We equip music and motor-learning laboratories. We need a powered hand exoskeleton glove for the right hand that moves a relaxed pianist's fingers faster than the pianist can.

1. Bend each of the four fingers separately at its knuckle, through 45 degrees, four times a second, for 30 minutes. Give at least 0.2 N m at each knuckle, as a peak. Drive only the first finger segment.
2. Bend the thumb through 40 degrees within half a second. It takes no part in the fast exercise.
3. Our reference hand has knuckles 23 mm apart. From the index knuckle, the middle one lies 4 mm ahead and 5 mm higher, the ring 2 mm behind and 2 mm higher, the little 7 mm behind and 1 mm higher. The thumb's knuckle lies 26 mm outboard, 17 mm lower and 30 to 40 mm behind.
4. Fit fingers 16 to 20 mm across and palms from 75 x 26 to 90 x 33 mm. Other knuckle patterns will follow and must not need new tooling.
5. At most 600 g with everything that hangs from it, and at most 90 mm above the back of the hand.
6. If control fails, no digit may be carried through more than 70 degrees in all. A finger or thumb that presses with 60 N at the closed end must break nothing. The wearer must be able to cut the power with the other hand.
7. Run from our isolated 5 V, 8 A desk supply, adjustable by a tenth, and our half-duplex serial adapter, which sends a position every 10 ms.
8. Dry indoor use, against skin and sweat. Repairs with hand tools.
9. Twenty a year. This is a middle-priced instrument: cost matters, but less than fit and pace.

The maker is a small-series instrument workshop with milling, turning, sheet metal work and assembly. Its suppliers offer printing, moulding, casting, sewing, circuit boards and catalogue parts.

## Design

**What four cycles a second asks**

A 45 degree stroke in 0.125 s is a mean of 360 deg/s, before any time is spent on reversing. The peak torque is only 0.2 N m. The strength case is the wearer: 60 N on a cuff up to 37.5 mm from the knuckle is 60 x 0.0375 = 2.25 N m, about ten times what the drive needs. I therefore size the drive for speed and give the fist its own load path.

**Turning about a knuckle that cannot be reached**

A hinge beside the knuckle is the simplest layout. But 20 mm fingers at 23 mm pitch leave 3 mm between them, too little for a hinge and its links. Tendons would fit, but they only pull, so each finger would need one for each direction.

I use a double parallelogram that stands above each finger and has its centre of rotation in the knuckle. The base pivots are 25 mm apart on a line that leans 28 degrees. The bars reach 36 mm from the long lever to the output link, so the centre lies 36 cos 28 = 31.8 mm below the foot pivot and 36 sin 28 = 16.9 mm ahead of it. The rocker is 34 mm and the long lever 56 mm. The working stroke is 0 to 52 degrees.

Each linkage is 8.54 mm thick: two 1.52 mm plates with a 5.5 mm gap. The seats on the base follow the knuckle pattern in place and height.

**Motor and step-up**

A metal-geared bus servo of 35.8 x 19.6 x 25 mm gives 0.64 N m at 7.4 V. On 5 V that becomes 0.64 x 5/7.4 = 0.43 N m, and the free speed is 370 deg/s. Coupled one to one it would barely reach the mean speed, with nothing left for reversing.

A 25.5 mm crank therefore pushes a rocker arm of 15.5 mm. On the index finger the crank turns 31.4 degrees for the 52 degree stroke, a mean step-up of 1.66:

- Free speed is 370 x 1.66 = 610 deg/s.
- Mean stall torque is 0.43/1.66 = 0.26 N m.
- At the raised end the ratio is about 1.9, which leaves 0.22 N m.

The thumb needs no such speed. Its servo sits over the rocker's pivot and drives it directly with the full 0.43 N m. A pin in a slotted arm allows for a small error between the two axes.

**Five servos on one hand**

Each finger servo stands on end, 10.6 to 33.6 mm to the side of its linkage. In a single row, the middle finger's servo would stand where the index finger's crank turns. So the index and little servos stand 38 mm behind their pivots, and the middle and ring servos 66 mm behind. Of the moving links only the rods differ, at 29.5 and 55.5 mm. Servos on top of the linkages would add to the height and put weight far from the hand.

**A stop that spares the gears**

A stop on the crank would send 2250/15.5 = 145 N through the rod and bend the crank. Instead, each rod runs on as a beak between the rocker's plates, and the rocker's spacer lands in it at 56 degrees. Rod and rocker then act as one piece, and with crank and base they form a triangle. The crank is loaded only along its length, so its gears see no torque.

With the cuff fully forward, the worst crank force is 2.25 N m / 25.6 mm = 88 N. The spacer then presses on the beak with 88 x 29.2/9.85 = 260 N.

The thumb stops at 48 degrees, where a tail on its drive arm meets a rib on the servo's collar. Its saddle is 22.5 mm from the knuckle, so 60 N makes 1.35 N m, or 112 N at a 12 mm radius. The drive pin carries 87 N about 3.15 mm outside its plate, which gives roughly 350 MPa. It is therefore a hardened dowel, good for over 1000 MPa.

**Holding the finger, fitting the hand**

A cuff slides 10 mm along a rail and is clamped by one screw. A knob lifts a yoke that carries both strap ends. Its 11 mm of travel takes up 22 mm of strap, for fingers 15 to 23 mm across, though the pitch leaves room only up to 21.5 mm. An O-ring drags on the screw and keeps the setting.

The rail's slot is its weak section: 60 x 22.9 / (5.8 x 2.5²/6) = 227 MPa. That is close to the yield of 6061-T6, so the rail is 7075-T6, which yields at about 500 MPa.

The thumb module hangs from a slotted plate. A 30 mm key guides it over 26 mm of travel, and teeth lock its swivel in 5 degree steps. One wing nut clamps both. Palm and wrist straps are loop tape with hook tape on the free end, so they close wherever they land.

**Processes for twenty a year**

The base, cradles, cuffs and thumb housings are sintered PA12. Twenty bases or eighty cuffs don't repay a mould, and a new knuckle pattern needs only a new file. Sintering also allows wells, hollows and curved hoods. Threads in nylon are brass inserts.

Link plates are laser-cut 6061-T6, with pivot holes drilled and reamed in a jig so that left and right plates match. Bars and rods are milled from 4.76 mm acetal plate. At the plates they turn on 2 mm steel pins in bronze bushes; at the crank the acetal itself runs on a turned pin. The rails are milled, because lug and blade are one piece.

**Power and leads**

Each servo draws about 1 A at stall, 5 A in all, within the 8 A supply. A hub board at the rear gives each branch a 1.5 A fuse. With the supply trimmed to 5.25 V, the common path drops 5 A x 53 milliohms = 0.27 V and the longest branch 0.15 V, which leaves 4.83 V at the servo. Hoods guide the finger leads round the servos. The thumb's lead runs in a free sleeve that follows its adjustment. A switch in a box that hangs on the lead would have to be pinched. The 5 V core therefore runs through a latching push button with a 40 mm head, in a bought box screwed to the table on the left, where the free hand can strike it. The lead from there to the hand is 0.7 m long and the tether to the supply 0.9 m. Out and back that is 2 x 1.6 x 13.3 = 43 milliohms, and 10 more for the plugs and the button's contact make up the 53.

**Assembly and repair**

Pins are pressed into one plate of each pair, the bushed bars are laid on, and the second plate closes the link. Each finger becomes a unit of cradle, servo, linkage and cuff. The inner two go onto the base first. Two screws from below and a plug under the rear cover release a unit. The base pad has holes over the screws that it would otherwise cover.

**Check against the brief**

1. Finger stroke: met, 52 degrees. Peak torque: to be tested; 0.22 N m at the worst angle leaves only about a tenth for linkage friction and voltage drop; I rate the servo at half its stall torque for lasting load. Four cycles a second for 30 minutes: to be tested, also for heat; a sine stroke would peak at 22.5 x 2π x 4 = 565 deg/s, close to the free 610, so the commands must follow a flatter speed curve. First segment only: missed on segments shorter than 43 mm, as on most little fingers, because the cuff's nose is 43 mm from the knuckle when set back and reaches over the next joint. Before release, a shorter cuff on a shorter rail must be drawn for those fingers, with its nose behind that joint; the length has to be worked out from the wearers' segments, and leaves the finger less foam to rest on.
2. Thumb: stroke met, 45 degrees. Time: to be tested under load; at free speed it is 45/370 = 0.12 s.
3. Knuckle places: met. With the swivel at its inner end, the thumb's centre can be set 20 to 46 mm behind the index knuckle. Swivelling 20 degrees outward also carries that centre about 18 mm outboard.
4. Fingers: met, 15 to 21.5 mm. Palms: the straps are laid out for 70 x 24 to 92 x 35 mm; their hold is to be tested. New patterns: met with a new printed base.
5. Height: met, about 75 mm. Mass: to be tested. The estimate for the worn part is 455 g, but it may come to about 520 g, which leaves 600 - 520 = 80 g for the hanging lead. Its 0.7 m, at about 70 g a metre, takes 49 g of that. The stop box, about 150 g, rests on the table.
6. Total travel: met, at most 62 degrees. The 60 N press: rail and thumb pin hold by calculation; the acetal beak, at an estimated 50 MPa, the inner bars, at 60 x 36/48 = 45 MPa, the nylon cradles, cranks, yokes, thumb stop and saddle notch, the thumb's hook tape, the insert of the cuff's clamp screw, at 60 x 17/4 = 255 N, the finger servos' output bearings, at up to 88 N, the thumb servo's, where pin and stop together make about 170 N, and the thumb's serrated seat are to be tested. Power cut: met. The left hand strikes the push button on the table, which stays down until it is turned.
7. Supply: met, when trimmed to 5.25 V. With all five servos stalled that leaves only 0.03 V above their minimum, but the supply can go 0.25 V higher, enough for another 0.25/5 = 50 milliohms in the button's contact. At 5.0 V, five stalled servos would get 4.58 V, below their 4.8 V minimum. Bus: open. The leads have a single data core, so servos and adapter must share a one-wire bus. The buyer has to be asked whether the adapter suits; a two-wire one needs a fourth core and pole. Every 10 ms gives 12 positions a stroke; whether five commands fit into that time must be worked out from the bit rate.
8. Indoor use and hand tools: met for screwed units; pressed and bonded parts are replaced whole. Sweat: to be tested, since the thumb's hardened drive pin isn't stainless; it would rust, and must become a hardened stainless one. Skin: grades of foam and tape that suit it are still to be chosen.
9. Volume: met, with no moulds. Cost: not costed; prices for servos, printing and machining must be gathered first.

Two more points stay open. The fingers have no sideways freedom; the buyer must say whether the exercises need any. The servo's mounting holes are assumed, and must be checked on a delivered servo before the cradles and the thumb's collar are printed. The model doesn't yet have the shorter cuff and rail.

design.py (build123d, millimetres) builds the pieces and their assembly, and ends with product, the parts list, where each made piece names the folder of its shop programs. Its other words: bodies: what moves as one, the first standing still; joins: how the copies of a body hold; joints: a tree, each at 0 in the pose drawn; stops: copies that meet at the end of a range; loops: pins that close a linkage; couples: gears, screws, belts and cables; cables: drawn only; order: each copy with the way it comes from, and how far; show: about six seconds of the product at work; stands: false if it is held, hung or bolted down; mounted: what a wall, door or bench holds; yearly: how many are made in a year; spec: the ratings, loads, sizes and flows of such a product; drives: what moves each axis; tools: tool points with their payload. Part 1 of 2:

FILE: design.py
"""Finger-training hand exoskeleton, right hand: five servo-driven linkages, each with its remote centre in a knuckle.

x points to the thumb, y to the wrist, z up from the back of the hand.
A linkage is drawn in its own plane: X to the wrist, Y away from the skin, origin in the lever's foot pivot.
"""

import math
from collections import defaultdict

from build123d import *


# Stock and fits
link_t, plate_t = 1.52, 2.28  # aluminium sheet; the thicker takes M2 threads
bar_t = 4.76  # acetal plate, 3/16 inch
gap = 5.5  # between the two plates of a link
stack = gap + 2 * link_t
pin_d, pin_l = 2, 8.5  # m6 dowel pins as long as a link is thick: flat platens press them home, flush on both faces
pin_hole, pin_lead, lug_hole = 1.98, 0.2, 2.1  # reamed: 0.012 to 0.028 tight in the plates, behind a lead-in; free in the rail's lug, which the cheeks' screws clamp
dowel_d, dowel_l, dowel_hole, dowel_seat = 3, 10, 2.98, 3.3  # m6, pressed into the thumb's chassis and bedded in epoxy in its hanger
nylon_hole, nylon_pair_hole = 2.1, 2.3  # for a pin that is bonded into a sintered piece, and for two that go in at once
bush_seat, bush_d, bush_bore, bush_l = 3, 3.03, 2.03, gap - 0.1  # knurled bronze bushes, shut in between the plates
spacer_d = 4
m2_clear, m2_sink, m2_well = 2.2, 4.5, 4.4  # for ISO 10642 and ISO 4762 M2 screws
m2_medium = 2.4  # ISO 273, where screws stand far apart between two sintered pieces
insert_d, insert_l, nut_d = 3, 4, 4  # M2 and M3 heat-set inserts
washer_t = 0.3  # ISO 7089 M2
wall, thin_wall = 2, 1.5
play = 0.2
lead_in = 0.3

# Linkage: two parallelograms, whose base line points at the knuckle
base_span, base_lean = 25, 28
rocker_l, lever_l, bar_l = 34, 56, 36
cheek_l = lever_l - rocker_l
eye_r, waist_r, corner_r = 4, 4.5, 3.5
lever_tie = (0, 16)
rocker_tie, rocker_eye = (4.5, 22), (8.5, 13)
block_holes, block_notch = [(10, 0), (22, 17)], ((16.5, 9), -4)
lug_pins, cheek_tie = [(8.5, -2.5), (8.5, 8.5)], (8.5, 13)
stroke, hard_stop = (0, 52), 56  # of the lever, from upright; the other way, the linkage stops 3 to 6 degrees past upright
pivot_z = 6

# Servo, of the Futaba RS303MR class; its origin is on the output axis, in the face of the case
servo_l, servo_w, servo_h, servo_r = 35.8, 19.6, 23, 2.5
servo_nose = servo_w / 2
servo_tail = servo_l - servo_nose
servo_holes, servo_tap = [(-6, -17), (6, -17)], 5.5
boss_d, boss_h, spline_d = 11, 2, 6
back_w, back_l, back_h = 11, 30, 1.2  # the raised middle of the back, from which the lead leaves
horn_d, horn_t, horn_top, horn_pitch = 14, 2.4, 4.6, 9
horn_holes = [(-horn_pitch / 2, 0), (horn_pitch / 2, 0)]
horn_pass = horn_d + 1

# Finger drive, measured from the linkage's plane and the cradle's seat
servo_face, servo_z = 10.6, 26.3
front_row, rear_row = 38, 66  # output axis behind the lever's pivot
crank_l, crank_t, crank_tip, hub_r, hub_floor = 25.5, 4.5, 4.3, 8.5, 3
crank_face = servo_face - horn_top - hub_floor
rod_l = {front_row: 29.5, rear_row: 55.5}
rod_r, rod_head = 3.6, 4.5  # at the crank and at the rocker
beak_seat, beak_tip, beak_r = 2.3, (4.3, 0.9), 2.2  # the tip lies so far past the spacer's middle, across the beak and along it
rod_eye, crank_pin_d, crank_pin_l, crank_pin_head = 3.5, 3.45, 5.4, (6, 1.3)
crank_pin_seat = crank_pin_l / 2 + crank_pin_head[1] - crank_face
post_face, post_front, post_rear, post_top, post_knee, post_toe = 7.5, 4.6, 26, 28, 17.2, 4.5
strut_z = (17, 22)
sleeve_end, sleeve_low = 22.8, 14.5
guard_low, guard_top, guard_in, guard_out, guard_front, guard_back = 22, 35.5, 17, 39.8, -6, 16.6
guard_wall, guard_roof, guard_screw, guard_grip = 1.4, 3, (19.9, 14.3), 6.2
foot_x, foot_front, foot_h, foot_grip, foot_toe = 6.5, 19, 6, 2.2, 3
foot_boss = (7, 7, 9)
peg_d, peg_h = 2.5, 1.5

# Rail and cuff, measured from the cheeks' lower pivot: X to the fingertip, Y away from the finger
rail_top, rail_t, rail_w, rail_tip = -7, 2.5, 9, 40.5
rail_low, rail_slot = rail_top - rail_t, 3.2
heel_w, heel = 12, (-3, 10)
lug, lug_top = (6, 11), 16.5
cuff_rear, cuff_nose, cuff_low, cuff_belly, cuff_top_w, cuff_w = 10.5, 43, -24.5, -15, 12, 17.6
finger_y, cuff_r, liner_t, liner_l = -31.5, 10.5, 1, 25
cuff_travel, cuff_screw, cuff_screw_l = 10, 14.5, 6
channel_low, channel_tops, well_w, well_l = (6, -19.3), [(4.6, -16.8), (3.8, -12.6)], 6, 19  # hollows that lighten the cuff

# Strap tensioner: the knob's screw turns on the spot in the cuff and lifts the yoke, which carries both ends of the strap.
# Its 11 of travel takes up 22 of strap, for fingers from 15 to 23 across; the straps are drawn set for 22.
# The thread runs free, and puts 0.02 N m into the yoke at a strap pull of 50 N; the drag that keeps the setting acts between screw and cuff.
knob_x, knob_d, knob_h, knob_l, knob_pitch = 27.5, 11.5, 3.5, 25, 0.5
knob_seat, web_l, web_low = -14.5, 8.4, -16  # the screw's tip stands in a cross web of the cuff
retainer_d, retainer_t, retainer_z = 6, 0.8, -12.8  # keeps the screw in the cuff
drag_bore, drag_cord, drag_seat = 3, 1, (4.6, 1.4)  # an O-ring, squeezed on the screw in a seat under the rail
frame_l, frame_w, frame_low, frame_top, frame_bar = 14, 16.4, -4.5, -2.1, 1.3
nut_w, nut_l, yoke_top = 11.2, 3, -1.2
blade_x, blade_size = knob_x - 6.4, (5.6, 2.9, 14.7)  # keeps the yoke from turning, and fills the depth of the rail's slot at every lift
shoulder_w, shoulder_h, blade_fillet = 7.4, 1, 0.4  # the blade's root, which lands on the rail
strap_w, strap_t, loop_r, loop_y = 9, 0.7, 9.5, -35.2
eyelet_d, eyelet_bore, eyelet_flange, eyelet_t = 3.6, 3.2, 6.5, 0.25
lap = strap_t + 2 * eyelet_t + 0.02
nut_top = yoke_top - eyelet_t - 0.05
yoke_travel = (rail_top - frame_low + shoulder_h, knob_seat + knob_l - yoke_top - lap - strap_t - eyelet_t)
rail_slot_ends = (cuff_screw - 1.5, knob_x + cuff_travel + 1.5)

# The four fingers: place across and along the hand, height of the seat, servo row, side of the servo, lever angle.
# The seats follow the arc of the knuckles, and the pitch leaves room for strapped fingers up to 21.5 wide.
pitch = 23
fingers = {
    "index": (0, 0, 0, front_row, 1, 49),
    "middle": (-pitch, -4, 5, rear_row, 1, 10),
    "ring": (-2 * pitch, 2, 2, rear_row, -1, 47),
    "little": (-3 * pitch, 7, 1, front_row, -1, 13),
}
hand_x = -1.5 * pitch

# Hand base; the deck is at z = 0 in the hand's frame
deck_height, deck_t, deck_skin, deck_rim = 200, 4, 1.8, 2.5
arch_r, arch_t, arch_crown, arch_half = 92, 1.2, -1, 43.5
arch_z = arch_crown - arch_r
base_rear = 107
deck_outline = [
    (12, -12.5), (-7, -12.5), (-18, -15), (-30, -15), (-39, -9), (-53, -9), (-62, -4), (-83, -4), (-91, 31), (-91, 60),
    (-85, 94), (-70, base_rear), (8, base_rear), (34.5, 96), (34.5, 49), (42, 40), (42, 29), (27, 15), (23, 4),
]
deck_windows = [
    (-1.5, 68, 15, 16), (-67.5, 69, 15, 18), (22, 38, 16, 15), (-84.5, 44, 7, 18), (-4.5, 38, 10, 18), (-64.5, 45, 10, 20),
    (24, 73, 14, 11), (-5, 6, 8, 14), (-64, 13, 8, 13),
]
beam_w, beam_top, beam_flat, beam_half = 7, 5, 19, 30  # a beam along the front edge carries the palm strap's pull across the crown
crown_ribs, crown_rib_w = (29, 42.5, 56, 69), 3  # between the middle and ring seats
deck_rib, deck_rib_w = [(-pitch, -1), (25, -1), (25, -deck_t), (14, -12), (-pitch, -12)], 4  # two, from under the thumb plate to the crown
clasp_w, clasp_l, clasp_h, clasp_y, clasp_out = 14.5, 17.5, 11, -4.5, 50.5
clasps = {side: (hand_x + side * clasp_out, 0) for side in (1, -1)}
clasp_slit = (-7, -5.5, 1.2, 6)
eye_l, eye_top, eye_low, eye_bar, eye_slot, eye_out = 14.5, -2, -19.5, 1.8, 2.4, 2
eye_screws = [(-2.5, -6), (2.5, -6)]
palm_w, wrist_w, webbing_t, hook_t = 10, 20, 1, 0.8
palm_belly, wrist_belly = ((31.5, -25), 12), ((17, -30), 18)  # lower corners of the hand (87 x 32) and its heel (70 x 44), which the straps are drawn on
palm_tail, wrist_tail = (20, 45), (26, 30)  # plain and hooked length of the free end
wrist_y, wrist_bar, wrist_bar_d = 68, (46.5, -18), 4.5
wrist_post = wrist_w / 2 + play + 1.5
pad_t, pad_span, pad_ends, pad_hole = 3, (67, 113), (-12, base_rear), 7

# Rear cover and hub board
cover_x, cover_y, cover_z, cover_l, cover_w, cover_h, cover_wall = hand_x, base_rear - 16, 2, 53, 21, 20, 1.2
tongue_w, tongue_l = 10, 45.5
cover_screws = [(-22, 12.7, cover_z), (22, 12.7, cover_z), (0, -tongue_l - 3, cover_z + 3)]
board_l, board_w, board_t, board_z = 54, 17, 1.6, 5.5
board_holes = [(-8.5, 3), (22.5, -3.7)]
hub_ports = {"ring": (4, -3.7), "little": (4, 3.7), "middle": (13.2, -3.7), "index": (13.2, 3.7), "thumb": (22.4, 3.7)}
hub_inlet, inlet_hole = (-14.5, 0), 1.9
port_size, port_plug, port_pitch = (7.9, 4.5, 6), (6.8, 3.4, 6.5), 2  # JST PH, three poles
power_w, power_t, power_pitch = 11.5, 5.3, 3.5  # Amass MR30, three poles, keyed by two bevelled corners
shroud_l, nose_l, nose_wall, grip_l, inlet_legs, leg_d, cup_l = 9, 6, 0.6, 6, 4.2, 1.6, 2
braid_d, lead_d, core_d, tether_d, tie_t, tie_w = 8, 1.1, 2.3, 7, 1, 2.5
thumb_ties, tether_tie = [(x, cover_y + 3.7, 12) for x in (5, 10)], (-80, cover_y, board_z + board_t + power_t / 2)

# Thumb module: X outward, Y to the wrist, Z up, origin in its lever's foot pivot
# The remote centre lies in the thumb's knuckle: 31 behind the index knuckle as drawn, and 20 to 46 over the seat's travel.
slot_x, slot_ends, slot_w, clamp_y = 45, (46, 98), 4.4, 64
plate_outline = [(35, 30), (slot_x + 8, 30), (slot_x + 8, 112), (40, 113), (15, 92), (15, 51), (35, 51)]
plate_screws = [(19.5, 56), (30, 62), (22, 84)]
thumb_yaw, thumb_tilt, thumb_offset = 16, 2, (0, -26, -44)
thumb_angle, thumb_stroke, thumb_stop, thumb_servo_lean = 7, (0, 45), 48, 21
chassis_low = bar_t / 2
chassis_top = chassis_low + plate_t
drive_arm_z, drive_arm_t, drive_pin_l = 5.1, 5.2, 14
thumb_face = drive_arm_z + hub_floor + horn_top
arm_tail, tail_r, arm_tail_lean, arm_tail_low = 13.5, 3.5, 150, 1.2  # the drive arm's tail meets a lug under the collar at the hard stop
stop_lug, stop_lug_t = (10.5, 16.5), 5.5  # runs up the collar's rear wall as a rib
chassis_outline = [
    (-11, 6), (4, 5.2), (12.5, 5.2), (13, 12.6), (21, 17.6), (36, 26.2), (55, 36.2), (70.5, 36.2), (70.5, 44.5),
    (50, 44), (24, 35), (16, 40), (12, 54.5), (-5, 54.5), (-11, 38),
]
chassis_window = (5, 20.5, 11, 12)
collar_low, collar_top, pillar_top = 13.5, 22, 24
collar_leg, collar_web, collar_post, post_size, post_screw = (9, 8.5), [((42, 31), 2.5), ((58, 40), 2)], (64, 40), (13, 8), (66.3, 40.2)
lead_gate, gate_d, gate_neck = (50.5, 35.8, 13), 3.3, 2.4  # the thumb lead's sleeve is pushed down into it
hanger_dowels, hanger_screws = [(-6.5, 21.5), (7.5, 50)], [(-7, 34), (8, 34), (-1, 50)]
hanger_inner, hanger_front, hanger_drop, hanger_seat_low, clamp_floor = -11, -9, 4.5, -7, 6.5
hanger_outline = [(hanger_inner, hanger_front), (2, hanger_front), (12, 1), (12, 28), (-5, 28), (hanger_inner, 12)]
sole_h, sole_gap, bolt_way = 9, (38, 46), 8.8  # the hanger is hollow over a sole of two bars
hanger_pad = (14, 30, 6)
ledge_xs, ledge_ys, ledge_h, skirt_w, skirt_low = (-15, 3), (13, 17.5), 3, 3.6, -8  # a step at the hanger's foot, which turns down beside the chassis
bolt_l, bolt_pitch, bolt_hole = 16, 0.7, 4.4
key_ends, key_h = (-9, 21), 2  # the slider's key fills half of the plate's slot, and takes the drive's torque
slider_t, slider_w, slider_front = 3, 12, -16
swivel_range, tooth_step, teeth, tooth_radii, tooth_w, tooth_h = 20, 5, 5, (15, 21), 1.3, 0.7  # serrated seat under the slider
swivel_peg, swivel_peg_d, swivel_lift = 12, 3, 2 * bolt_pitch
riser_y = collar_post[1] - post_size[1] / 2
stay_y, stay_screws, stay_knee, riser_screw, stay_r = riser_y - link_t, [(-20, 2), (-20, -6)], (59, -32), (61, 8), 3.2
stay_outline = [((-20, 3), stay_r), ((-20.5, -7), stay_r), ((-11, -20), stay_r), (stay_knee, corner_r), ((60, -23), corner_r), ((-10, -11), -corner_r)]
saddle_rear, saddle_l, flange_t, saddle_r, saddle_z = 14.5, 16, 2.5, 12.5, -9.5
saddle_pin, saddle_crown, saddle_tip, saddle_lip, saddle_land = (18.5, -saddle_z), (8, 19), (-6.8, 11.7), (12.1, -5.7), (13.3, 2)
crown_r, hook_ends = 2.5, (4, 7)  # the hook tape begins 4 after the tip and ends 7 after the crown
saddle_ears = [[((20.3, -1), 2.5), ((21.3, 14), 1.5)], [((16.2, 4.6), -0.5), (saddle_pin, 4.2)]]
key_from, key_t = 2.2, 6  # the arm's web lies in a notch of the rear flange
saddle_pocket, saddle_pocket_depth = [((1, 15), 0.6), ((0, 0), -14.2), ((13.9, 6.2), 0.8), ((13.8, 12.5), 1), (saddle_crown, 1.6)], 1.4
saddle_well, saddle_well_depth = [((3.2, 15), 0.5), ((0, 0), -14.2), ((9.7, 11.4), 0.5), ((8, 18.4), 1)], 6  # the pocket's deep corner, under the crown
tongue_y, tongue_r, arm_r = saddle_pin[0] - rocker_l, 3.5, 4
band_w, band_t, band_loop, band_tail = 8, 1.2, ((0, -1.5), -11), (33, -19)

# Stop box on the table, on the free hand's side; the glove's lead goes in at one end and the tether at the other
box_at, box_w, box_h, box_lead_z = (170, cover_y), 68, 54, 22
gland_d, gland_bore, box_end = 18, 14, box_w / 2 + 8
button_d, button_hole, button_depth = 22, 22.4, 20
tether_l = 46  # only its end is drawn

BOTTOM = (Align.CENTER, Align.CENTER, Align.MIN)
TOP = (Align.CENTER, Align.CENTER, Align.MAX)


def lean(length, angle):
    """A step that leans by angle from Y toward the fingertips."""
    return Vector(0, length).rotate(Axis.Z, angle)


def heading(a, b):
    """How far the way from a to b leans."""
    return math.degrees(math.atan2(a.X - b.X, b.Y - a.Y))


def runs(wheels):
    """The straight runs of a band over wheels (centre, radius); a negative radius turns to the right."""
    result = []
    for (a, ra), (b, rb) in zip(wheels, wheels[1:]):
        span = Vector(b) - Vector(a)
        course = math.degrees(math.atan2(span.Y, span.X) - math.asin((rb - ra) / span.length))
        result.append((Vector(a) - lean(ra, course), Vector(b) - lean(rb, course), course))
    return result


def wrap(before, after, radius):
    """How far a band turns on a wheel between two headings."""
    return (after - before) % 360 if radius > 0 else -((before - after) % 360)


def trace(wheels):
    """Lines and arcs of a band over wheels."""
    straight = runs(wheels)
    edges = [Edge.make_line(p, q) for p, q, _ in straight]
    for (centre, radius), (_, p, before), (q, _, after) in zip(wheels[1:], straight, straight[1:]):
        if radius:
            edges.append(Edge.make_three_point_arc(p, Vector(centre) - lean(radius, before + wrap(before, after, radius) / 2), q))
    return edges


def outline(*wheels):
    """The face inside a band that runs anticlockwise round the wheels."""
    return Face(Wire(trace([*wheels, *wheels[:2]])[1:]))


def rounded(corners, radius):
    """A polygon with all its corners rounded."""
    with BuildSketch() as shape:
        Polygon(*corners, align=None)
        fillet(shape.vertices(), radius)
    return shape.sketch


def slab(xs, ys, zs):
    """A block between two values on each axis."""
    return Solid.make_box(xs[1] - xs[0], ys[1] - ys[0], zs[1] - zs[0], Plane((xs[0], ys[0], zs[0])))


def side_view(x):
    """The plane at x, with the hand's y and z as its axes."""
    return Plane.YZ.offset(x)


def facing(origin, normal):
    return Plane(origin=origin, z_dir=normal)


def insert_seat(room=0.8):
    """The hole for an M2 insert, which goes down from the origin, with room under it."""
    return Solid.make_cylinder(insert_d / 2, insert_l + room, facing((0, 0, 0), (0, 0, -1)))


def flare(plane, width, length, radius):
    """The lead-in at the mouth of a pocket that goes down from the plane."""
    with BuildPart() as mouth:
        with BuildSketch(plane):
            RectangleRounded(width + 4 * lead_in, length + 4 * lead_in, radius + 2 * lead_in)
        extrude(amount=-3 * lead_in, taper=45)
    return mouth.part


def mirrored(part):
    with BuildPart() as other:
        add(part)
        mirror(about=Plane.YZ, mode=Mode.REPLACE)
    return other.part


# Links

upper_pivot = lean(base_span, -base_lean)


def drilled_plate(shape, thickness, pins=(), sunk=(), clear=(), tapped=(), dowels=()):
    with BuildPart() as plate:
        extrude(shape, thickness, dir=(0, 0, 1))
        with Locations((0, 0, thickness)):
            for spots, d in ((clear, m2_clear), (tapped, 2)):
                for spot in spots:
                    with Locations(spot):
                        Hole(d / 2)
            for spot in sunk:
                with Locations(spot):
                    CounterSinkHole(m2_clear / 2, m2_sink / 2, counter_sink_angle=90)
        for spots, d in ((pins, pin_hole), (dowels, dowel_hole)):
            for spot in spots:
                with Locations(facing(spot, (0, 0, -1))):
                    CounterSinkHole(d / 2, d / 2 + pin_lead, counter_sink_angle=90)
    return plate.part


def make_lever():
    waist = ((0, rocker_l), waist_r)
    shape = outline(((0, 0), eye_r), waist, ((0, lever_l), eye_r), waist)
    return drilled_plate(shape, link_t, pins=[(0, 0), (0, rocker_l), (0, lever_l)], sunk=[lever_tie])


def make_rocker_right():
    pins = [(0, 0), rocker_eye, (0, rocker_l)]
    return drilled_plate(outline(*((p, eye_r) for p in pins)), link_t, pins=pins, sunk=[rocker_tie])


def make_rocker_left():
    return mirrored(make_rocker_right())


def cheek_outline(radius):
    return outline(*((p, radius) for p in ((0, 0), lug_pins[0], cheek_tie, (0, cheek_l))))


def make_cheek():
    return drilled_plate(cheek_outline(eye_r), link_t, pins=[(0, 0), (0, cheek_l), *lug_pins], sunk=[cheek_tie])


def make_cheek_left():
    return mirrored(make_cheek())


def link_bar(shape, seats, eyes=(), clear=()):
    with BuildPart() as bar:
        extrude(shape, bar_t, dir=(0, 0, 1))
        for spots, d in ((seats, bush_seat), (eyes, rod_eye)):
            for spot in spots:
                with Locations((0, 0, bar_t)), Locations(spot):
                    CounterSinkHole(d / 2, d / 2 + lead_in, counter_sink_angle=90)
        for spot in clear:
            with Locations(spot):
                Hole(m2_clear / 2)
    return bar.part


def straight_bar(*stations):
    seats = [(0, y) for y in (0, *stations)]
    return link_bar(outline((seats[0], eye_r), (seats[-1], eye_r)), seats)


def make_inner_bar():
    return straight_bar(bar_l, bar_l + base_span)


def make_outer_bar():
    return straight_bar(bar_l)


def drive_rod(row):
    """Bushed at the rocker; at the crank the acetal itself runs on the pin. Its beak is shaped round the rocker's spacer as that lies at the hard stop."""
    eye, _, pin = crank_pose(row, hard_stop)
    spacer = (Vector(rocker_tie) - Vector(rocker_eye)).rotate(Axis.Z, hard_stop - heading(eye, pin))
    along = spacer.normalized()
    across = along.rotate(Axis.Z, 90)
    seat, tip = spacer - across * (beak_seat - spacer_d / 2), spacer + across * beak_tip[0] + along * beak_tip[1]
    head, end = ((0, 0), rod_head), (0, rod_l[row])
    return link_bar(outline(head, (end, rod_r), head, (seat, -beak_seat), (tip, beak_r)), [(0, 0)], eyes=[end])


def make_short_rod():
    return drive_rod(front_row)


def make_long_rod():
    return drive_rod(rear_row)


def make_pivot_block():
    shape = outline(((0, 0), eye_r), (block_holes[0], corner_r), block_notch, (block_holes[1], corner_r), (upper_pivot, eye_r))
    return link_bar(shape, [(0, 0), upper_pivot], clear=block_holes)


def tube(outer, inner, length):
    with BuildPart() as ring:
        Cylinder(outer / 2, length, align=BOTTOM)
        chamfer(ring.edges().filter_by(GeomType.CIRCLE), 0.15)
        Hole(inner / 2)
    return ring.part


def make_bush():
    return tube(bush_d, bush_bore, bush_l)


def make_spacer():
    """Tapped M2 right through."""
    return tube(spacer_d, 2, gap)


def make_crank_pin():
    """Tapped M2 right through; one screw draws its flange onto the crank, another keeps the rod on it."""
    with BuildPart() as pin:
        Cylinder(crank_pin_d / 2, crank_pin_l, align=BOTTOM)
        chamfer(pin.edges().sort_by(Axis.Z)[-1], 0.15)
        Cylinder(crank_pin_head[0] / 2, crank_pin_head[1], align=TOP)
        Hole(1)
    return pin.part


def horn_arm(shape, thickness):
    """An arm with a recess for the servo's horn on top, screwed to it from below."""
    with BuildPart() as arm:
        extrude(shape, thickness, dir=(0, 0, 1))
        fillet(arm.edges().group_by(Axis.Z)[-1], 0.5)
        with Locations((0, 0, thickness)):
            Hole(horn_d / 2 + play, thickness - hub_floor)
        chamfer(arm.faces().sort_by(Axis.Z)[-1].inner_wires()[0].edges(), lead_in)
        with Locations(*(facing(spot, (0, 0, -1)) for spot in horn_holes)):
            CounterSinkHole(m2_clear / 2, m2_sink / 2, counter_sink_angle=90)
    return arm.part


def make_crank():
    with BuildPart() as crank:
        add(horn_arm(outline(((0, 0), hub_r), ((0, crank_l), crank_tip)), crank_t))
        with Locations((0, crank_l, crank_t)):
            CounterSinkHole(m2_clear / 2, m2_sink / 2, counter_sink_angle=90)
        with Locations((0, crank_l, 0)):
            Cylinder(crank_pin_head[0] / 2 + play, crank_pin_seat, align=BOTTOM, mode=Mode.SUBTRACT)
    return crank.part


# Finger drives


def crank_pose(row, angle):
    """The rod's eye on the rocker and the crank's pin, for a lever angle."""
    eye = upper_pivot + Vector(rocker_eye).rotate(Axis.Z, angle)
    axis = Vector(row, servo_z - pivot_z)
    reach = eye - axis
    spread = math.degrees(math.acos((crank_l**2 + reach.length**2 - rod_l[row] ** 2) / (2 * crank_l * reach.length)))
    return eye, axis, axis + reach.normalized().rotate(Axis.Z, -spread) * crank_l


def foot_holes(row):
    """Two screws, and between them the peg that locates a cradle."""
    rear = row + 7
    return [(foot_x, foot_front), (foot_x, rear)], (foot_x, (foot_front + rear) / 2)


def cradle(row):
    """Post for the pivot block, foot, and sleeve for the servo."""
    inner, outer = servo_nose + play, servo_nose + play + wall
    top, wall_x = servo_z + outer, servo_face - wall
    screws, peg = foot_holes(row)
    with BuildPart() as part:
        with BuildSketch(side_view(wall_x)):
            with Locations((row, top)):
                Rectangle(2 * outer, top + 5, align=(Align.CENTER, Align.MAX))
            fillet(vertices().group_by(Axis.Y)[-1], 4)
        extrude(amount=sleeve_end - wall_x)
        fillet(part.edges().group_by(Axis.X)[0], 1)
        add(slab((0, 30), (0, 100), (-10, 0)), mode=Mode.SUBTRACT)
        add(slab((servo_face, 30), (0, 100), (0, sleeve_low)), mode=Mode.SUBTRACT)
        add(slab((guard_in, sleeve_end), (row + inner, row + guard_back + 1), (sleeve_low, guard_low)))
        with BuildSketch(side_view(servo_face)):
            with Locations((row, servo_z + inner)):
                RectangleRounded(2 * inner, top + 5, servo_r, align=(Align.CENTER, Align.MAX))
        extrude(amount=servo_h, mode=Mode.SUBTRACT)
        add(
            flare(side_view(sleeve_end).shift_origin((sleeve_end, row, servo_z + servo_nose - servo_l / 2)), 2 * inner, servo_l + 2 * play, servo_r),
            mode=Mode.SUBTRACT,
        )
        with BuildSketch(side_view(bar_t / 2)):
            Polygon((post_front, 0), (post_rear, 0), (post_rear, post_top), (post_knee, post_top), (post_front, post_toe), align=None)
            fillet(vertices().group_by(Axis.Y)[-1], 2.5)
        extrude(amount=post_face - bar_t / 2)
        add(slab((bar_t / 2, servo_face), (foot_front - 3.5, row + outer - 1), (0, foot_h)))
        add(slab((-foot_toe, bar_t / 2), (foot_front - 3.5, foot_front + 3.5), (0, foot_h)))
        with BuildSketch():
            with Locations((post_face + 0.5, foot_front)):
                RectangleRounded(*foot_boss[:2], 0.8)
        extrude(amount=foot_boss[2])
        with BuildSketch(side_view(bar_t / 2)):  # pocket behind the pivot block
            add(outline(((15.5, 9.5), 1.5), ((22, 9.5), 1.5), ((22, 17), 1.5), ((16.5, 17), 1.5)))
        extrude(amount=post_face - bar_t / 2 - thin_wall, mode=Mode.SUBTRACT)
        if row == rear_row:
            add(slab((0, servo_face), (post_rear + 1, row - outer - 1), (peg_h + wall, foot_h)), mode=Mode.SUBTRACT)
        add(slab((post_face - 2, servo_face), (post_rear - 1, row - outer + 1), strut_z))  # strut from the post to the sleeve
        add(Solid.make_cylinder(horn_pass / 2, wall, facing((wall_x, row, servo_z), (1, 0, 0))), mode=Mode.SUBTRACT)
        with Locations(*(facing((wall_x, row + y, servo_z + z), (-1, 0, 0)) for y, z in servo_holes)):
            CounterSinkHole(m2_clear / 2, m2_sink / 2, wall, 90)
        with Locations(*(facing((bar_t / 2, y, pivot_z + z), (-1, 0, 0)) for y, z in block_holes)):
            add(insert_seat(play), mode=Mode.SUBTRACT)
            Cylinder(m2_clear / 2, post_face - bar_t / 2, align=TOP, mode=Mode.SUBTRACT)
        with Locations(*(facing(spot, (0, 0, -1)) for spot in screws), (guard_screw[0], row + guard_screw[1], guard_low)):
            add(insert_seat(), mode=Mode.SUBTRACT)
        with Locations(peg):
            Cylinder(peg_d / 2 + play, peg_h + 0.5, align=BOTTOM, mode=Mode.SUBTRACT)
    return part.part


def make_index_cradle():
    return cradle(front_row)


def make_middle_cradle():
    return cradle(rear_row)


def make_ring_cradle():
    return mirrored(cradle(rear_row))


def make_little_cradle():
    return mirrored(cradle(front_row))


def make_guard_right():
    """A hood, open below, over the lead from the back of the servo; y runs from the output axis."""
    back, side, front = servo_face + servo_h + play, servo_nose + play, guard_front
    nose, heel_centre = (guard_out - 4.5, front + 4.5), (guard_out - 8, guard_back - 7)
    with BuildPart() as guard:
        with BuildSketch(Plane.XY.offset(guard_low)):
            add(outline(((guard_in + 4, front + 4), 4), (nose, 4.5), (heel_centre, 8), ((guard_in + 3.6, guard_back - 2.6), 3.6)))
        extrude(amount=guard_top - guard_low)
        fillet(guard.edges().group_by(Axis.Z)[-1], 3.2)
        chamfer(guard.edges().group_by(Axis.Z)[0], 0.5)
        with BuildSketch(Plane.XY.offset(guard_low)):
            add(outline(
                ((back - 5, front + guard_wall), 0),
                (nose, 4.5 - guard_wall),
                (heel_centre, 8 - guard_wall),
                ((sleeve_end + 1, guard_back + 1 - guard_wall), 0),
                ((sleeve_end + 1, 0), 0),
            ))
        extrude(amount=guard_top - guard_low - guard_roof, mode=Mode.SUBTRACT)
        add(slab((0, back), (-10, side), (0, 40)), mode=Mode.SUBTRACT)
        add(slab((0, sleeve_end + play), (-10, side + wall), (0, 40)), mode=Mode.SUBTRACT)
        with Locations((*guard_screw, guard_top)):
            CounterBoreHole(m2_clear / 2, m2_well / 2, guard_top - guard_low - guard_grip)
            Box(m2_well, m2_well, guard_top - guard_low - guard_grip, align=(Align.CENTER, Align.MAX, Align.MAX), mode=Mode.SUBTRACT)
    return guard.part


def make_guard_left():
    return mirrored(make_guard_right())


# Rails and cuffs


def rail_plan():
    """The rail from above: X to the fingertip."""
    root = heel[1] + 0.3
    tip = (rail_tip - rail_w / 2, 0)
    half = [((heel[0] + 2, -heel_w / 2 + 2), 2), ((root - 5, -heel_w / 2 + 2), 2), ((root, -rail_w / 2 - 3.5), -3.5)]
    return outline(*half, (tip, rail_w / 2), *(((x, -y), r) for (x, y), r in half[::-1]))


def make_rail():
    """Lies flat: X to the fingertip, Z away from the finger."""
    with BuildPart() as rail:
        with BuildSketch(Plane.XY.offset(rail_low)):
            add(rail_plan())
            with Locations((sum(rail_slot_ends) / 2, 0)):
                SlotOverall(rail_slot_ends[1] - rail_slot_ends[0], rail_slot, mode=Mode.SUBTRACT)
        extrude(amount=rail_t)
        with BuildSketch(Plane.XY.offset(rail_top)):
            with Locations((sum(lug) / 2, 0)):
                RectangleRounded(lug[1] - lug[0], gap, 0.5)
        extrude(amount=lug_top - rail_top)
        with Locations(*(facing((x, 0, z), (0, 1, 0)) for x, z in lug_pins)):
            Cylinder(lug_hole / 2, gap, mode=Mode.SUBTRACT)
        with Locations(facing((cheek_tie[0], 0, cheek_tie[1]), (0, 1, 0))):  # tapped M2 right through, for the cheeks' screws
            Cylinder(1, gap, mode=Mode.SUBTRACT)
    return rail.part


def finger_band():
    """Centre line of a finger strap: its ends lie on the yoke, where the knob's screw goes through their eyelets."""
    half, r = nut_w / 2 - 1, 1 + strap_t / 2
    skirt = [((side * (cuff_w / 2 - 3), cuff_low + 4.5), 3 + strap_t / 2) for side in (-1, 1)]
    return [
        ((half - 0.1, yoke_top + strap_t / 2), 0),
        ((-half, yoke_top - 1), r),
        skirt[0],
        ((0, loop_y), loop_r + strap_t / 2),
        skirt[1],
        ((half, yoke_top - 1 + lap), r),
        ((0.1 - half, yoke_top + lap + strap_t / 2), 0),
    ]


def band_section(path, thickness):
    """The section of a band of that thickness along a centre line."""
    sides = [[(centre, radius + side * thickness / 2) for centre, radius in path] for side in (-1, 1)]
    first, second = (runs(side) for side in sides)
    ends = [Edge.make_line(first[0][0], second[0][0]), Edge.make_line(first[-1][1], second[-1][1])]
    return Face(Wire([*trace(sides[0]), *trace(sides[1]), *ends]))


def band(path, thickness, width):
    with BuildPart() as strap:
        extrude(band_section(path, thickness), width / 2, both=True)
    return strap.part


def make_finger_strap():
    with BuildPart() as strap:
        add(band(finger_band(), strap_t, strap_w))
        add(Solid.make_cylinder(eyelet_d / 2, 5, facing((0, yoke_top - 1, 0), (0, 1, 0))), mode=Mode.SUBTRACT)
    return strap.part


def make_cuff():
    """Slides under the rail, X to the fingertip and Z up; a screw through the rail's slot locks it."""
    with BuildPart() as cuff:
        for z, width, nose in ((cuff_low, cuff_w, cuff_nose), (cuff_belly, cuff_w - 1.2, cuff_nose - 0.3), (rail_top, cuff_top_w, cuff_nose - 1.2)):
            with BuildSketch(Plane.XY.offset(z)):
                edge, r = width / 2, width * 0.42
                add(outline(((cuff_rear + 2, 2 - edge), 2), ((nose - r, r - edge), r), ((nose - r, edge - r), r), ((cuff_rear + 2, edge - 2), 2)))
        loft()
        with BuildSketch(side_view(knob_x - strap_w / 2 - 0.3)):  # flats for the strap
            top, low = cuff_top_w / 2 - 0.15, cuff_w / 2 - 0.15
            Polygon((top, rail_top), (low, cuff_low + 2.5), (low, cuff_low), (cuff_w, cuff_low), (cuff_w, rail_top), align=None)
            mirror(about=Plane.YZ)
        extrude(amount=strap_w + 0.6, mode=Mode.SUBTRACT)
        with BuildSketch(Plane.XY.offset(rail_low)):
            with Locations((rail_tip + 2 * play, 0)):
                SlotOverall(rail_tip, rail_w + 3 * play, align=(Align.MAX, Align.CENTER))
        extrude(amount=rail_t + 2 * play, mode=Mode.SUBTRACT)
        add(Solid.make_cylinder(cuff_r, 50, facing((0, 0, finger_y), (1, 0, 0))), mode=Mode.SUBTRACT)
        low_w, low = channel_low
        for start, (top_w, top) in zip((0, knob_x - well_l / 2), channel_tops):
            with BuildSketch(side_view(start)):
                add(outline(((-low_w, low), 0.6), ((low_w, low), 0.6), ((top_w, top), 1.5), ((-top_w, top), 1.5)))
            extrude(amount=knob_x + well_l / 2 - start, mode=Mode.SUBTRACT)
        with BuildSketch(Plane.XY.offset(rail_low)):
            with Locations((knob_x, 0)):
                SlotOverall(well_l, well_w)
        extrude(amount=top - rail_low, mode=Mode.SUBTRACT)
        add(slab((knob_x - web_l / 2, knob_x + web_l / 2), (-low_w, low_w), (web_low, rail_low - 0.05)))
        with Locations((knob_x, 0, rail_low)):
            CounterSinkHole(drag_seat[0] / 2, drag_seat[0] / 2 + play, drag_seat[1], 90)
            Hole(rail_slot / 2, rail_low - knob_seat)
        with Locations((blade_x, 0, rail_low)):  # way for the yoke's blade, which ends short of the liner
            Box(blade_size[0] + 2 * play, blade_size[1] + 3 * play, rail_low - cuff_low, align=TOP, mode=Mode.SUBTRACT)
        with Locations((knob_x, 0, retainer_z + retainer_t / 2)):  # the retainer goes in from the side, under the strap
            Box(retainer_d + 3 * play, cuff_w, retainer_t + 3 * play, mode=Mode.SUBTRACT)
        with Locations((cuff_screw, 0, rail_low)):
            Cylinder(nut_d / 2, insert_l + 0.8, align=TOP, mode=Mode.SUBTRACT)
    return cuff.part


def make_yoke():
    """Rides on the knob's screw; the strap comes up through its two slots. In the cuff's coordinates."""
    inner, outer = nut_w / 2, frame_w / 2 - frame_bar
    with BuildPart() as yoke:
        with BuildSketch(Plane.XY.offset(frame_low)):
            with Locations((knob_x, 0)):
                RectangleRounded(frame_l, frame_w, 2)
        extrude(amount=frame_top - frame_low)
        fillet(yoke.edges().filter_by(Plane.XY), 0.7)
        with BuildSketch(side_view(knob_x - strap_w / 2 - 0.3)):
            with Locations((0, frame_low)):
                Rectangle(2 * outer, frame_top - frame_low, align=(Align.CENTER, Align.MIN))
        extrude(amount=strap_w + 0.6, mode=Mode.SUBTRACT)
        with BuildSketch(side_view(knob_x - strap_w / 2 - 0.3)):
            with Locations((0, frame_low)):
                Rectangle(2 * inner, yoke_top - frame_low, align=(Align.CENTER, Align.MIN))
            fillet(vertices().group_by(Axis.Y)[-1], 1)
        extrude(amount=strap_w + 0.6)
        rear, front, low = blade_x - blade_size[0] / 2, blade_x + blade_size[0] / 2, frame_low - shoulder_h
        with BuildSketch(Plane.XZ):
            Polygon((rear, low), (front, low), (front, frame_top), (knob_x - frame_l / 2 + 0.7, frame_top), (rear, frame_low), align=None)
        extrude(amount=shoulder_w / 2, both=True)
        with Locations((blade_x, 0, frame_low)):
            Box(*blade_size, align=TOP)
        chamfer(yoke.edges().group_by(Axis.Z)[0], lead_in)
        with BuildSketch(side_view(rear)):  # a relief groove on each side rounds the root, and leaves the shoulder flat on the rail
            with Locations((0, low)), GridLocations(blade_size[1] + 2 * blade_fillet, 0, 2, 1):
                Circle(blade_fillet)
        extrude(amount=blade_size[0], mode=Mode.SUBTRACT)
        with Locations((knob_x, 0, yoke_top)):
            CounterBoreHole(nut_d / 2, eyelet_flange / 2 + play, yoke_top - nut_top, yoke_top - frame_low)
    return yoke.part


def lining(radius, thickness, angles, length):
    """Foam sheet bent into a bore of that radius, between two angles, along Z."""
    with BuildPart() as foam:
        with BuildSketch(Plane.XZ.rotated((0, 0, angles[0]))):
            with Locations((radius, 0)):
                Rectangle(thickness, length, align=(Align.MAX, Align.MIN))
        revolve(axis=Axis.Z, revolution_arc=angles[1] - angles[0])
    return foam.part


cuff_lining = (cuff_r, liner_t, (44, 136), liner_l)
saddle_lining = (saddle_r, 1.5, (-22, 117), saddle_l)
base_lining = (arch_r, pad_t, pad_span, pad_ends[1] - pad_ends[0])


def make_cuff_liner():
    return lining(*cuff_lining)


def make_saddle_liner():
    return lining(*saddle_lining)


def pad_holes():
    """Angle on the arch and distance from the pad's rear end of each cradle screw that the pad would cover."""
    spots = [(math.degrees(math.acos((x - hand_x) / (arch_r - pad_t / 2))), pad_ends[1] - y) for x, y, _ in cradle_screws]
    return [(angle, along) for angle, along in spots if pad_span[0] < angle < pad_span[1]]


def make_base_pad():
    with BuildPart() as pad:
        add(lining(*base_lining))
        for angle, along in pad_holes():
            add(Solid.make_cylinder(pad_hole / 2, arch_r + 1, facing((0, 0, along), lean(1, angle - 90))), mode=Mode.SUBTRACT)
    return pad.part


# Hand base

cradle_screws = [(x + side * sx, y + sy, z) for x, y, z, row, side, _ in fingers.values() for sx, sy in foot_holes(row)[0]]
cradle_pegs = [(x + side * foot_holes(row)[1][0], y + foot_holes(row)[1][1], z) for x, y, z, row, side, _ in fingers.values()]
hub_bosses = [(cover_x + x, cover_y + y, z) for x, y, z in (*cover_screws, *((*spot, board_z) for spot in board_holes))]


def arch(radius):
    return Solid.make_cylinder(radius, 160, facing((hand_x, -30, arch_z), (0, 1, 0)))


def tie_bridge(height):
    """A bridge for a cable tie, under a sleeve that runs along X through the origin."""
    seat = -braid_d / 2 - 0.05
    with BuildPart() as bridge:
        add(slab((-3.2, 3.2), (-1.5, 1.5), (-height, seat)))
        add(slab((-tie_w / 2 - play, tie_w / 2 + play), (-2, 2), (seat - 2.8, seat - 1.2)), mode=Mode.SUBTRACT)
    return bridge.part


def make_base():
    """A flat deck for the drives over a shell that is arched to the back of the hand."""
    plan = rounded(deck_outline, 4)
    depth = 20
    with BuildPart() as shell:
        extrude(plan, depth, both=True)
        add(slab((hand_x - arch_half, hand_x + arch_half), (-30, 130), (-depth, depth)), mode=Mode.INTERSECT)
        with BuildSketch(Plane.XY.offset(-depth)):
            add(plan.moved(Pos(0, wall)))
            Rectangle(200, 8, align=(Align.CENTER, Align.MIN))
        room = extrude(amount=depth, mode=Mode.PRIVATE) + slab((-100, 100), (-30, 130), (0, depth))
        add(room - arch(arch_r + arch_t), mode=Mode.SUBTRACT)
    with BuildPart() as beam:
        with BuildSketch(Plane.XZ.offset(20).shift_origin((hand_x, -20, 0))):
            Polygon((0, -depth), (beam_half, -depth), (beam_half, 0), (beam_flat, beam_top), (0, beam_top), align=None)
            mirror(about=Plane.YZ)
        extrude(amount=-30)
        extrude(plan - plan.moved(Pos(0, beam_w)), depth, both=True, mode=Mode.INTERSECT)
    with BuildPart() as base:
        extrude(plan, deck_t, dir=(0, 0, -1))
        with BuildSketch(Plane.XY.offset(-deck_t)):
            add(plan)
            offset(amount=-deck_rim)
        extrude(amount=deck_t - deck_skin, mode=Mode.SUBTRACT)
        add([shell.part, beam.part])
        with Locations(*((x, y, 0) for x, y, _ in cradle_screws)):
            Cylinder(m2_well / 2 + 1.2, depth, align=TOP)
        with Locations(*plate_screws):
            Cylinder(insert_d, deck_t, align=TOP)
        for x, y, z, row, side, _ in fingers.values():
            if z:
                add(slab(sorted((x + side * bar_t / 2, x + side * servo_face)), (y + post_front, y + row + servo_nose + 1), (-1, z)))
                add(slab(sorted((x - side * foot_toe, x + side * bar_t)), (y + foot_front - 3.5, y + foot_front + 3.5), (-1, z)))
            if z > cover_z:  # the high seat stands on three blocks
                (_, front), (_, rear) = foot_holes(row)[0]
                for start in (post_rear + 1, (front + rear) / 2 + 4):
                    add(slab((x, x + side * (servo_face + 1)), (y + start, y + start + 16.5), (arch_t, z)), mode=Mode.SUBTRACT)
        for y in crown_ribs:
            ys = (y - crown_rib_w / 2, y + crown_rib_w / 2)
            add(slab((-2 * pitch - bar_t / 2 + 2 * play, -pitch + servo_face), ys, (-1, beam_top)))
            add(slab((-2 * pitch - servo_face, -pitch + servo_face), ys, (-depth, -1)))
        with BuildSketch(*(Plane.XZ.offset(-wrist_y - end * wrist_post) for end in (-1, 1))):
            Polygon(*deck_rib[::-1], align=None)
        extrude(amount=deck_rib_w / 2, both=True)
        add(slab((cover_x - cover_l / 2, cover_x + cover_l / 2), (cover_y - cover_w / 2, base_rear), (-1, cover_z)))
        with Locations(*hub_bosses):
            Cylinder(insert_d, 7, align=TOP)
        add(arch(arch_r), mode=Mode.SUBTRACT)
        for x, y, w, l in deck_windows:
            with BuildSketch(Plane.XY.offset(cover_z)):
                with Locations((x, y)):
                    RectangleRounded(w, l, 2.5)
            extrude(amount=-depth, mode=Mode.SUBTRACT)
        with BuildSketch():  # room for the slider and the hanger along the thumb's slot
            with Locations((slot_x, sum(slot_ends) / 2)):
                SlotOverall(slot_ends[1] - slot_ends[0] + 26, slider_w + 4, rotation=90)
        extrude(amount=-depth, mode=Mode.SUBTRACT)
        for side, (x, z) in clasps.items():
            clasp = slab((x - clasp_w / 2, x + clasp_w / 2), (clasp_y - clasp_l / 2, clasp_y + clasp_l / 2), (z - clasp_h, z))
            add(clasp.fillet(0.8, [e for e in clasp.edges() if side * (e.center().X - x) > 1]))
        for side in (1, -1):
            x, z = hand_x + side * wrist_bar[0], wrist_bar[1]
            with Locations(*((x, wrist_y + end * wrist_post, -1) for end in (-1, 1))):
                Box(wrist_bar_d + 1, 3, 1 - z, align=TOP)
            add(Solid.make_cylinder(wrist_bar_d / 2, wrist_w + 4, facing((x, wrist_y - wrist_w / 2 - 2, z), (0, 1, 0))))
        for x, y, z in (*thumb_ties, tether_tie):
            add(tie_bridge(z + 1).moved(Pos(x, y, z)))
        for x, y, z in cradle_screws:
            with Locations(facing((x, y, z - foot_grip - depth), (0, 0, -1))):
                CounterBoreHole(m2_clear / 2, m2_well / 2, depth, depth + foot_grip)
        with Locations(*cradle_pegs):
            Cone(peg_d / 2, peg_d / 2 - 0.15, peg_h, align=BOTTOM)
        with Locations(*plate_screws, *hub_bosses):
            add(insert_seat(), mode=Mode.SUBTRACT)
        for side, (x, z) in clasps.items():
            with Locations((x + side * (eye_out - play), clasp_y, z + eye_top + 2 * play)):
                Box(plate_t + 2 * play, eye_l + 3 * play, clasp_h, align=TOP, mode=Mode.SUBTRACT)
            with Locations(*(facing((x + side * clasp_w / 2, clasp_y + y, z + dz), (side, 0, 0)) for y, dz in eye_screws)):
                CounterBoreHole(m2_clear / 2, m2_well / 2, 2, 9)
            with Locations((x - side * 3.6, clasp_y + 1.8, z - wall)):  # hollow from below
                Box(4.2, 10.5, clasp_h - wall, align=TOP, mode=Mode.SUBTRACT)
            add(Solid.make_cylinder(1, 3, facing((x - side * 4, clasp_y - clasp_l / 2, z - 8), (0, 1, 0))), mode=Mode.SUBTRACT)
            with BuildSketch(side_view(x + side * clasp_w / 2)):
                with Locations((clasp_y + clasp_slit[0], z + clasp_slit[1])):
                    SlotOverall(clasp_slit[3], clasp_slit[2], rotation=90)
            extrude(amount=-side * wall, mode=Mode.SUBTRACT)
    return base.part


def make_strap_eye():
    with BuildSketch() as shape:
        with Locations((0, eye_top)):
            RectangleRounded(eye_l, eye_top - eye_low, 2, align=(Align.CENTER, Align.MAX))
        with Locations((0, eye_low + eye_bar + eye_slot / 2)):
            RectangleRounded(palm_w + 1, eye_slot, 0.5, mode=Mode.SUBTRACT)
    return drilled_plate(shape.sketch, plate_t, tapped=eye_screws)


def sling(bar, bar_r, belly, tail):
    """Centre lines of a strap under the hand and of its hook tape, from the hand's middle.

    The strap is loop tape. On the thumb's side it is folded round its bar and box-stitched to itself over 1.5 widths.
    The other end is drawn round the far bar and laid back under the hand, where its hook tape grips the strap wherever it lands.
    """
    (x, z), r, fold, pinch = belly[0], belly[1] + webbing_t / 2, bar_r + webbing_t / 2, 3 * webbing_t
    near, far, far_bar = Vector(x, z), (-x, z), (-bar[0], bar[1])
    _, arrive, rise = runs([(near, r), (bar, -fold)])[0]
    doubled = r + webbing_t + 0.05
    seam = arrive + lean(3 * fold, rise + 90) - lean(doubled - r + pinch, rise)
    fixed = [(bar, -fold), (seam, pinch), (near, -doubled), (near - lean(doubled, rise / 2) + lean(2, rise / 2 + 90), 0)]
    under = r + webbing_t + hook_t
    middle = under - webbing_t / 2 - hook_t / 2
    leave, land, fall = runs([(far_bar, fold), (far, under)])[0]
    plain, hooked = tail
    start = leave + lean(plain, fall - 90) + lean(under - middle, fall)
    end = -x + plain + hooked - (land - leave).length - math.radians(-fall) * middle
    strap = [((end, z - under), 0), (far, -under), (far_bar, -fold), (far, r), (near, r), *fixed]
    return strap, [(start, 0), (far, middle), ((end, z - middle), 0)]


def palm_band():
    """The hook tape laps its full 10 x 45 on hands from 70 x 24 to 92 x 35, and holds 30 N, against 15 N with four fingers resisting."""
    return sling((clasp_out + eye_out, eye_low + eye_bar / 2), 1.35, palm_belly, palm_tail)


def wrist_band():
    return sling(wrist_bar, wrist_bar_d / 2 + 0.05, wrist_belly, wrist_tail)


def make_palm_strap():
    return band(palm_band()[0], webbing_t, palm_w)


def make_palm_hook():
    return band(palm_band()[1], hook_t, palm_w)


def make_wrist_strap():
    return band(wrist_band()[0], webbing_t, wrist_w)


def make_wrist_hook():
    return band(wrist_band()[1], hook_t, wrist_w)


def make_rear_cover():
    """A tunnel over the hub, open at both ends, with a tongue between the middle and ring drives."""
    with BuildPart() as cover:
        for inset, mode in ((0, Mode.ADD), (cover_wall, Mode.SUBTRACT)):
            with BuildSketch(side_view(-cover_l / 2)):
                Rectangle(cover_w - 2 * inset, cover_h - inset, align=(Align.CENTER, Align.MIN))
                fillet(vertices().group_by(Axis.Y)[-1], 7 - inset)
            extrude(amount=cover_l, mode=mode)
            if not inset:
                with BuildSketch(Plane.XY.offset(cover_h - 2)):
                    half, root = tongue_w / 2, -cover_w / 2
                    add(outline(
                        ((-half - 7, root - 3), -7), ((-half + 2, 2 - tongue_l), 2), ((half - 2, 2 - tongue_l), 2),
                        ((half + 7, root - 3), -7), ((half + 9, root + 4), 0), ((half + 9, 0), 0), ((-half - 9, 0), 0),
                        ((-half - 9, root + 4), 0),
                    ))
                extrude(amount=2)
        add(slab((-4, 4), (-tongue_l, 2 - tongue_l), (3, cover_h - 1)))
        for x, y, seat in cover_screws:
            with BuildSketch(Plane.XY.offset(seat - cover_z)):
                with Locations((x, y - math.copysign(0.5, y))):
                    RectangleRounded(7, 6.4, 1)
                with Locations((x, y)):
                    Circle(m2_medium / 2, mode=Mode.SUBTRACT)
            extrude(amount=2)
    return cover.part


def make_hub_board():
    with BuildPart() as board:
        with BuildSketch():
            RectangleRounded(board_l, board_w, 1)
            with Locations(*board_holes):
                Circle(m2_clear / 2, mode=Mode.SUBTRACT)
            with Locations(hub_inlet), GridLocations(0, power_pitch, 1, 3):
                Circle(inlet_hole / 2, mode=Mode.SUBTRACT)
        extrude(amount=board_t)
    return board.part


# Thumb module

thumb_axis = (upper_pivot.Y, upper_pivot.X)
drive_eye = (-rocker_eye[0], rocker_eye[1])
thumb_blocks = [(y, x) for x, y in block_holes]
thumb_servo = Pos(*thumb_axis, thumb_face) * Rot(0, 0, thumb_servo_lean - 90) * Rot(180, 0, 0)

hung = Pos(thumb_offset) * Rot(0, thumb_tilt, 0)  # the module in the hanger's frame


def make_thumb_plate():
    with BuildSketch() as shape:
        add(rounded(plate_outline, 3))
        with Locations((slot_x, sum(slot_ends) / 2)):
            SlotOverall(slot_ends[1] - slot_ends[0] + 4, slot_w, rotation=90, mode=Mode.SUBTRACT)
    return drilled_plate(shape.sketch, plate_t, sunk=plate_screws)


def serration(count, middle):
    """Radial teeth that rise from the level of the slider's underside, about a direction that leans by middle from Y."""
    with BuildPart() as ridges:
        for k in range(count):
            out = lean(1, middle + (k - (count - 1) / 2) * tooth_step)
            with BuildSketch(Plane(out * tooth_radii[0] - Vector(0, 0, slider_t), x_dir=out.rotate(Axis.Z, 90), z_dir=out)):
                Polygon((-tooth_w / 2, 0), (tooth_w / 2, 0), (0.1, tooth_h), (-0.1, tooth_h), align=None)
            extrude(amount=tooth_radii[1] - tooth_radii[0])
    return ridges.part


def seat_outline(half_angle, rim):
    """Round the bolt, and out over the serration."""
    corners = [(lean(tooth_radii[1] - 1, side * half_angle), rim) for side in (-1, 1)]
    return outline(((0, slider_front + slider_w / 2), slider_w / 2), *corners)


def make_slider():
    """Keyed in the thumb plate's slot, with the bolt at its origin; the hanger's teeth lock in its grooves in steps of 5 degrees."""
    with BuildPart() as slider:
        with BuildSketch():
            add(seat_outline(swivel_range - 3, 2.5))
        extrude(amount=-slider_t)
        with BuildSketch():
            with Locations((0, sum(key_ends) / 2)):
                SlotOverall(key_ends[1] - key_ends[0], slot_w - play, rotation=90)
            Rectangle(slot_w, bolt_hole + 1, mode=Mode.SUBTRACT)
        extrude(amount=key_h)
        chamfer(slider.edges().group_by(Axis.Z)[-1], lead_in)
        add(serration(teeth + swivel_range // tooth_step, 0), mode=Mode.SUBTRACT)
        with BuildSketch():  # the hanger's peg ends the swivel both ways
            SlotArc(CenterArc((0, 0), swivel_peg, 270 - swivel_range / 2, swivel_range), swivel_peg_d + play)
        extrude(amount=-slider_t, mode=Mode.SUBTRACT)
        Hole(bolt_hole / 2)
    return slider.part


def make_hanger():
    """Hangs under the slider by the bolt at its origin; its sole slopes with the module."""
    plan, seat_lean, depth = rounded(hanger_outline, 3), -thumb_yaw - swivel_range / 2, -thumb_offset[2]
    with BuildPart() as room:
        with BuildSketch(Plane.XY.offset(-depth)):
            add(plan)
            offset(amount=-thin_wall)
        extrude(amount=depth - clamp_floor)
        for ys in ((0, sole_gap[0]), (sole_gap[1], 100)):
            add(hung * slab((-30, 30), ys, (-20, chassis_top + sole_h)), mode=Mode.SUBTRACT)
    with BuildPart() as hanger:
        with BuildSketch(Plane.XY.offset(-depth)):
            add(plan)
        extrude(amount=depth - hanger_drop)
        fillet(hanger.edges().group_by(Axis.Z)[-1], 2.5)
        with BuildSketch(Plane.XY.offset(-slider_t)):
            add(seat_outline(swivel_range / 2 - 1, 2), rotation=seat_lean)
        extrude(amount=hanger_seat_low + slider_t)
        add(serration(teeth, seat_lean))
        with Locations(lean(-swivel_peg, seat_lean) - Vector(0, 0, slider_t)):
            Cylinder(swivel_peg_d / 2, slider_t - 0.4, align=BOTTOM)
        chamfer(hanger.edges().group_by(Axis.Z)[-1], lead_in)
        add(hung * slab((-30, 30), (0, 100), (-20, chassis_top)), mode=Mode.SUBTRACT)
        (x, _), (_, low) = stay_screws
        add(hung * slab((x - 3, hanger_inner + 3), (stay_y, stay_y + 6), (chassis_top, chassis_top + 6)))
        add(hung * slab((x - 3, x + 3), (stay_y, stay_y + 6), (low - 3.5, chassis_top + 1)))
        with BuildSketch(Plane(hung * Plane.XZ.offset(-ledge_ys[1]).location)):
            (left, right), top = ledge_xs, chassis_top + ledge_h
            Polygon((left, skirt_low), (left + skirt_w, skirt_low), (left + skirt_w, chassis_top), (right, chassis_top), (right, top), (left, top), align=None)
            fillet(vertices().group_by(Axis.Y)[0] + vertices().group_by(Axis.Y)[-1], 1.2)
        extrude(amount=ledge_ys[1] - ledge_ys[0])
        add(room.part, mode=Mode.SUBTRACT)
        with Locations((0, 0, -depth)):
            Cylinder(bolt_way / 2, depth / 2, align=BOTTOM, mode=Mode.SUBTRACT)
        with BuildSketch(Plane.XY.offset(-clamp_floor)):
            Circle(slider_w / 2)
            RegularPolygon(3.6, 6, major_radius=False, mode=Mode.SUBTRACT)  # for the head of an ISO 4017 M4 bolt
        extrude(amount=-2.5)
        Cylinder(bolt_hole / 2, 10, align=TOP, mode=Mode.SUBTRACT)
        seats = [facing((*spot, chassis_top), (0, 0, -1)) for spot in hanger_screws] + [facing((x, stay_y, z), (0, -1, 0)) for x, z in stay_screws]
        with Locations(*(hung * seat.location for seat in seats)):
            add(insert_seat(), mode=Mode.SUBTRACT)
        with Locations(*(hung * facing((*spot, chassis_top), (0, 0, -1)).location for spot in hanger_dowels)):
            CounterSinkHole(dowel_seat / 2, dowel_seat / 2 + lead_in, sole_h + 1, 90)
    return hanger.part


def make_hanger_pad():
    with BuildPart() as pad:
        with BuildSketch():
            RectangleRounded(*hanger_pad[:2], 2)
        extrude(amount=hanger_pad[2])
    return pad.part


def make_chassis():
    """Carries the thumb's pivot block below and the hanger and the collar above; drawn from below, where the screws go in."""
    from_above = (chassis_outline[::-1], [collar_leg, post_screw, *hanger_screws], thumb_blocks, hanger_dowels)
    outside, sunk, tapped, dowels = ([(-x, y) for x, y in spots] for spots in from_above)
    with BuildSketch() as shape:
        add(rounded(outside, 2))
        with Locations((-chassis_window[0], chassis_window[1])):
            RectangleRounded(*chassis_window[2:], 2, mode=Mode.SUBTRACT)
    return drilled_plate(shape.sketch, plate_t, sunk=sunk, tapped=tapped, dowels=dowels)


def make_collar():
    """Holds the thumb servo face down over the rocker's pivot, on a spacer and a post."""
    seat = Plane(thumb_servo)
    stop_lug_corners = [(stop_lug[0], 0), (stop_lug[0], stop_lug_t), (stop_lug[1], stop_lug_t), (stop_lug[1], 0)]
    with BuildPart() as collar:
        for grow, radius, low, top in ((play + wall, servo_r + play + wall, collar_low, collar_top), (1.3, 6, thumb_face - wall, collar_low)):
            with BuildSketch(seat.offset(thumb_face - low)):
                with Locations((0, servo_nose - servo_l / 2)):
                    RectangleRounded(servo_w + 2 * grow, servo_l + 2 * grow, radius)
            extrude(amount=low - top)
        fillet(collar.edges().group_by(Axis.Z)[-1], 0.8)
        with Locations((*collar_leg, chassis_top + gap)):
            Cylinder(3.3, pillar_top - chassis_top - gap, align=BOTTOM)
        with BuildSketch(Plane.XY.offset(chassis_top)):
            add(outline(*collar_web))
        extrude(amount=collar_top - 1.5 - chassis_top)
        add(Solid.make_cylinder(gate_d / 2, 14, facing((lead_gate[0], lead_gate[1] - 7, lead_gate[2]), (0, 1, 0))), mode=Mode.SUBTRACT)
        with Locations(lead_gate):
            Box(gate_neck, 14, collar_top, align=BOTTOM, mode=Mode.SUBTRACT)
        with BuildSketch(Plane.XY.offset(drive_arm_z + arm_tail_low).shift_origin((*thumb_axis, drive_arm_z + arm_tail_low))):
            with BuildLine():
                Polyline(*(Vector(x, -tail_r - y).rotate(Axis.Z, arm_tail_lean - thumb_stop) for x, y in stop_lug_corners), close=True)
            make_face()
        extrude(amount=collar_top - 1.5 - drive_arm_z - arm_tail_low)
        with BuildSketch(Plane.XY.offset(chassis_top)):
            with Locations(collar_post):
                RectangleRounded(*post_size, 2)
        post = extrude(amount=pillar_top - chassis_top, mode=Mode.PRIVATE)
        add(post.solid().fillet(1.5, post.edges().group_by(Axis.Z)[-1]))
        with BuildSketch(seat):
            with Locations((0, servo_nose - servo_l / 2)):
                RectangleRounded(servo_w + 2 * play, servo_l + 2 * play, servo_r)
        extrude(amount=-servo_h, mode=Mode.SUBTRACT)
        mouth = Plane(thumb_servo * Pos(0, servo_nose - servo_l / 2, thumb_face - collar_top) * Rot(0, 180, 0))
        add(flare(mouth, servo_w + 2 * play, servo_l + 2 * play, servo_r), mode=Mode.SUBTRACT)
        with Locations(seat.offset(wall)):
            Cylinder(horn_pass / 2, wall, align=TOP, mode=Mode.SUBTRACT)
            with Locations(*servo_holes):
                CounterSinkHole(m2_clear / 2, m2_sink / 2, wall, 90)
        with Locations((*collar_leg, pillar_top)):
            Hole(m2_clear / 2)
        with Locations(facing((*post_screw, chassis_top), (0, 0, -1)), facing((riser_screw[0], riser_y, riser_screw[1]), (0, -1, 0))):
            add(insert_seat(), mode=Mode.SUBTRACT)
    return collar.part


def make_drive_arm():
    """On the thumb servo's horn; it takes the rocker's long pin along in a slot, so that the two axes need not be quite in line."""
    with BuildPart() as arm:
        add(horn_arm(outline(((0, 0), hub_r), ((0, rocker_l), crank_tip), (drive_eye, eye_r)), drive_arm_t))
        with BuildSketch(Plane.XY.offset(arm_tail_low)):
            add(outline((lean(hub_r - 1, arm_tail_lean), tail_r), (lean(arm_tail, arm_tail_lean), tail_r)))
            Circle(hub_r - 0.6, mode=Mode.SUBTRACT)
        extrude(amount=drive_arm_t - arm_tail_low - 0.5)
        with BuildSketch():
            with Locations(drive_eye):
                SlotOverall(pin_d + 1.4, pin_d + play, rotation=90 + heading(Vector(), Vector(drive_eye)))
        extrude(amount=drive_arm_t, mode=Mode.SUBTRACT)
    return arm.part


def make_stay():
    """Passes under the thumb's linkage and props the far end of the collar."""
    return drilled_plate(outline(*stay_outline), link_t, clear=stay_screws, sunk=[stay_knee])


def make_riser():
    return drilled_plate(outline((stay_knee, stay_r), (riser_screw, stay_r)), link_t, clear=[stay_knee, riser_screw])
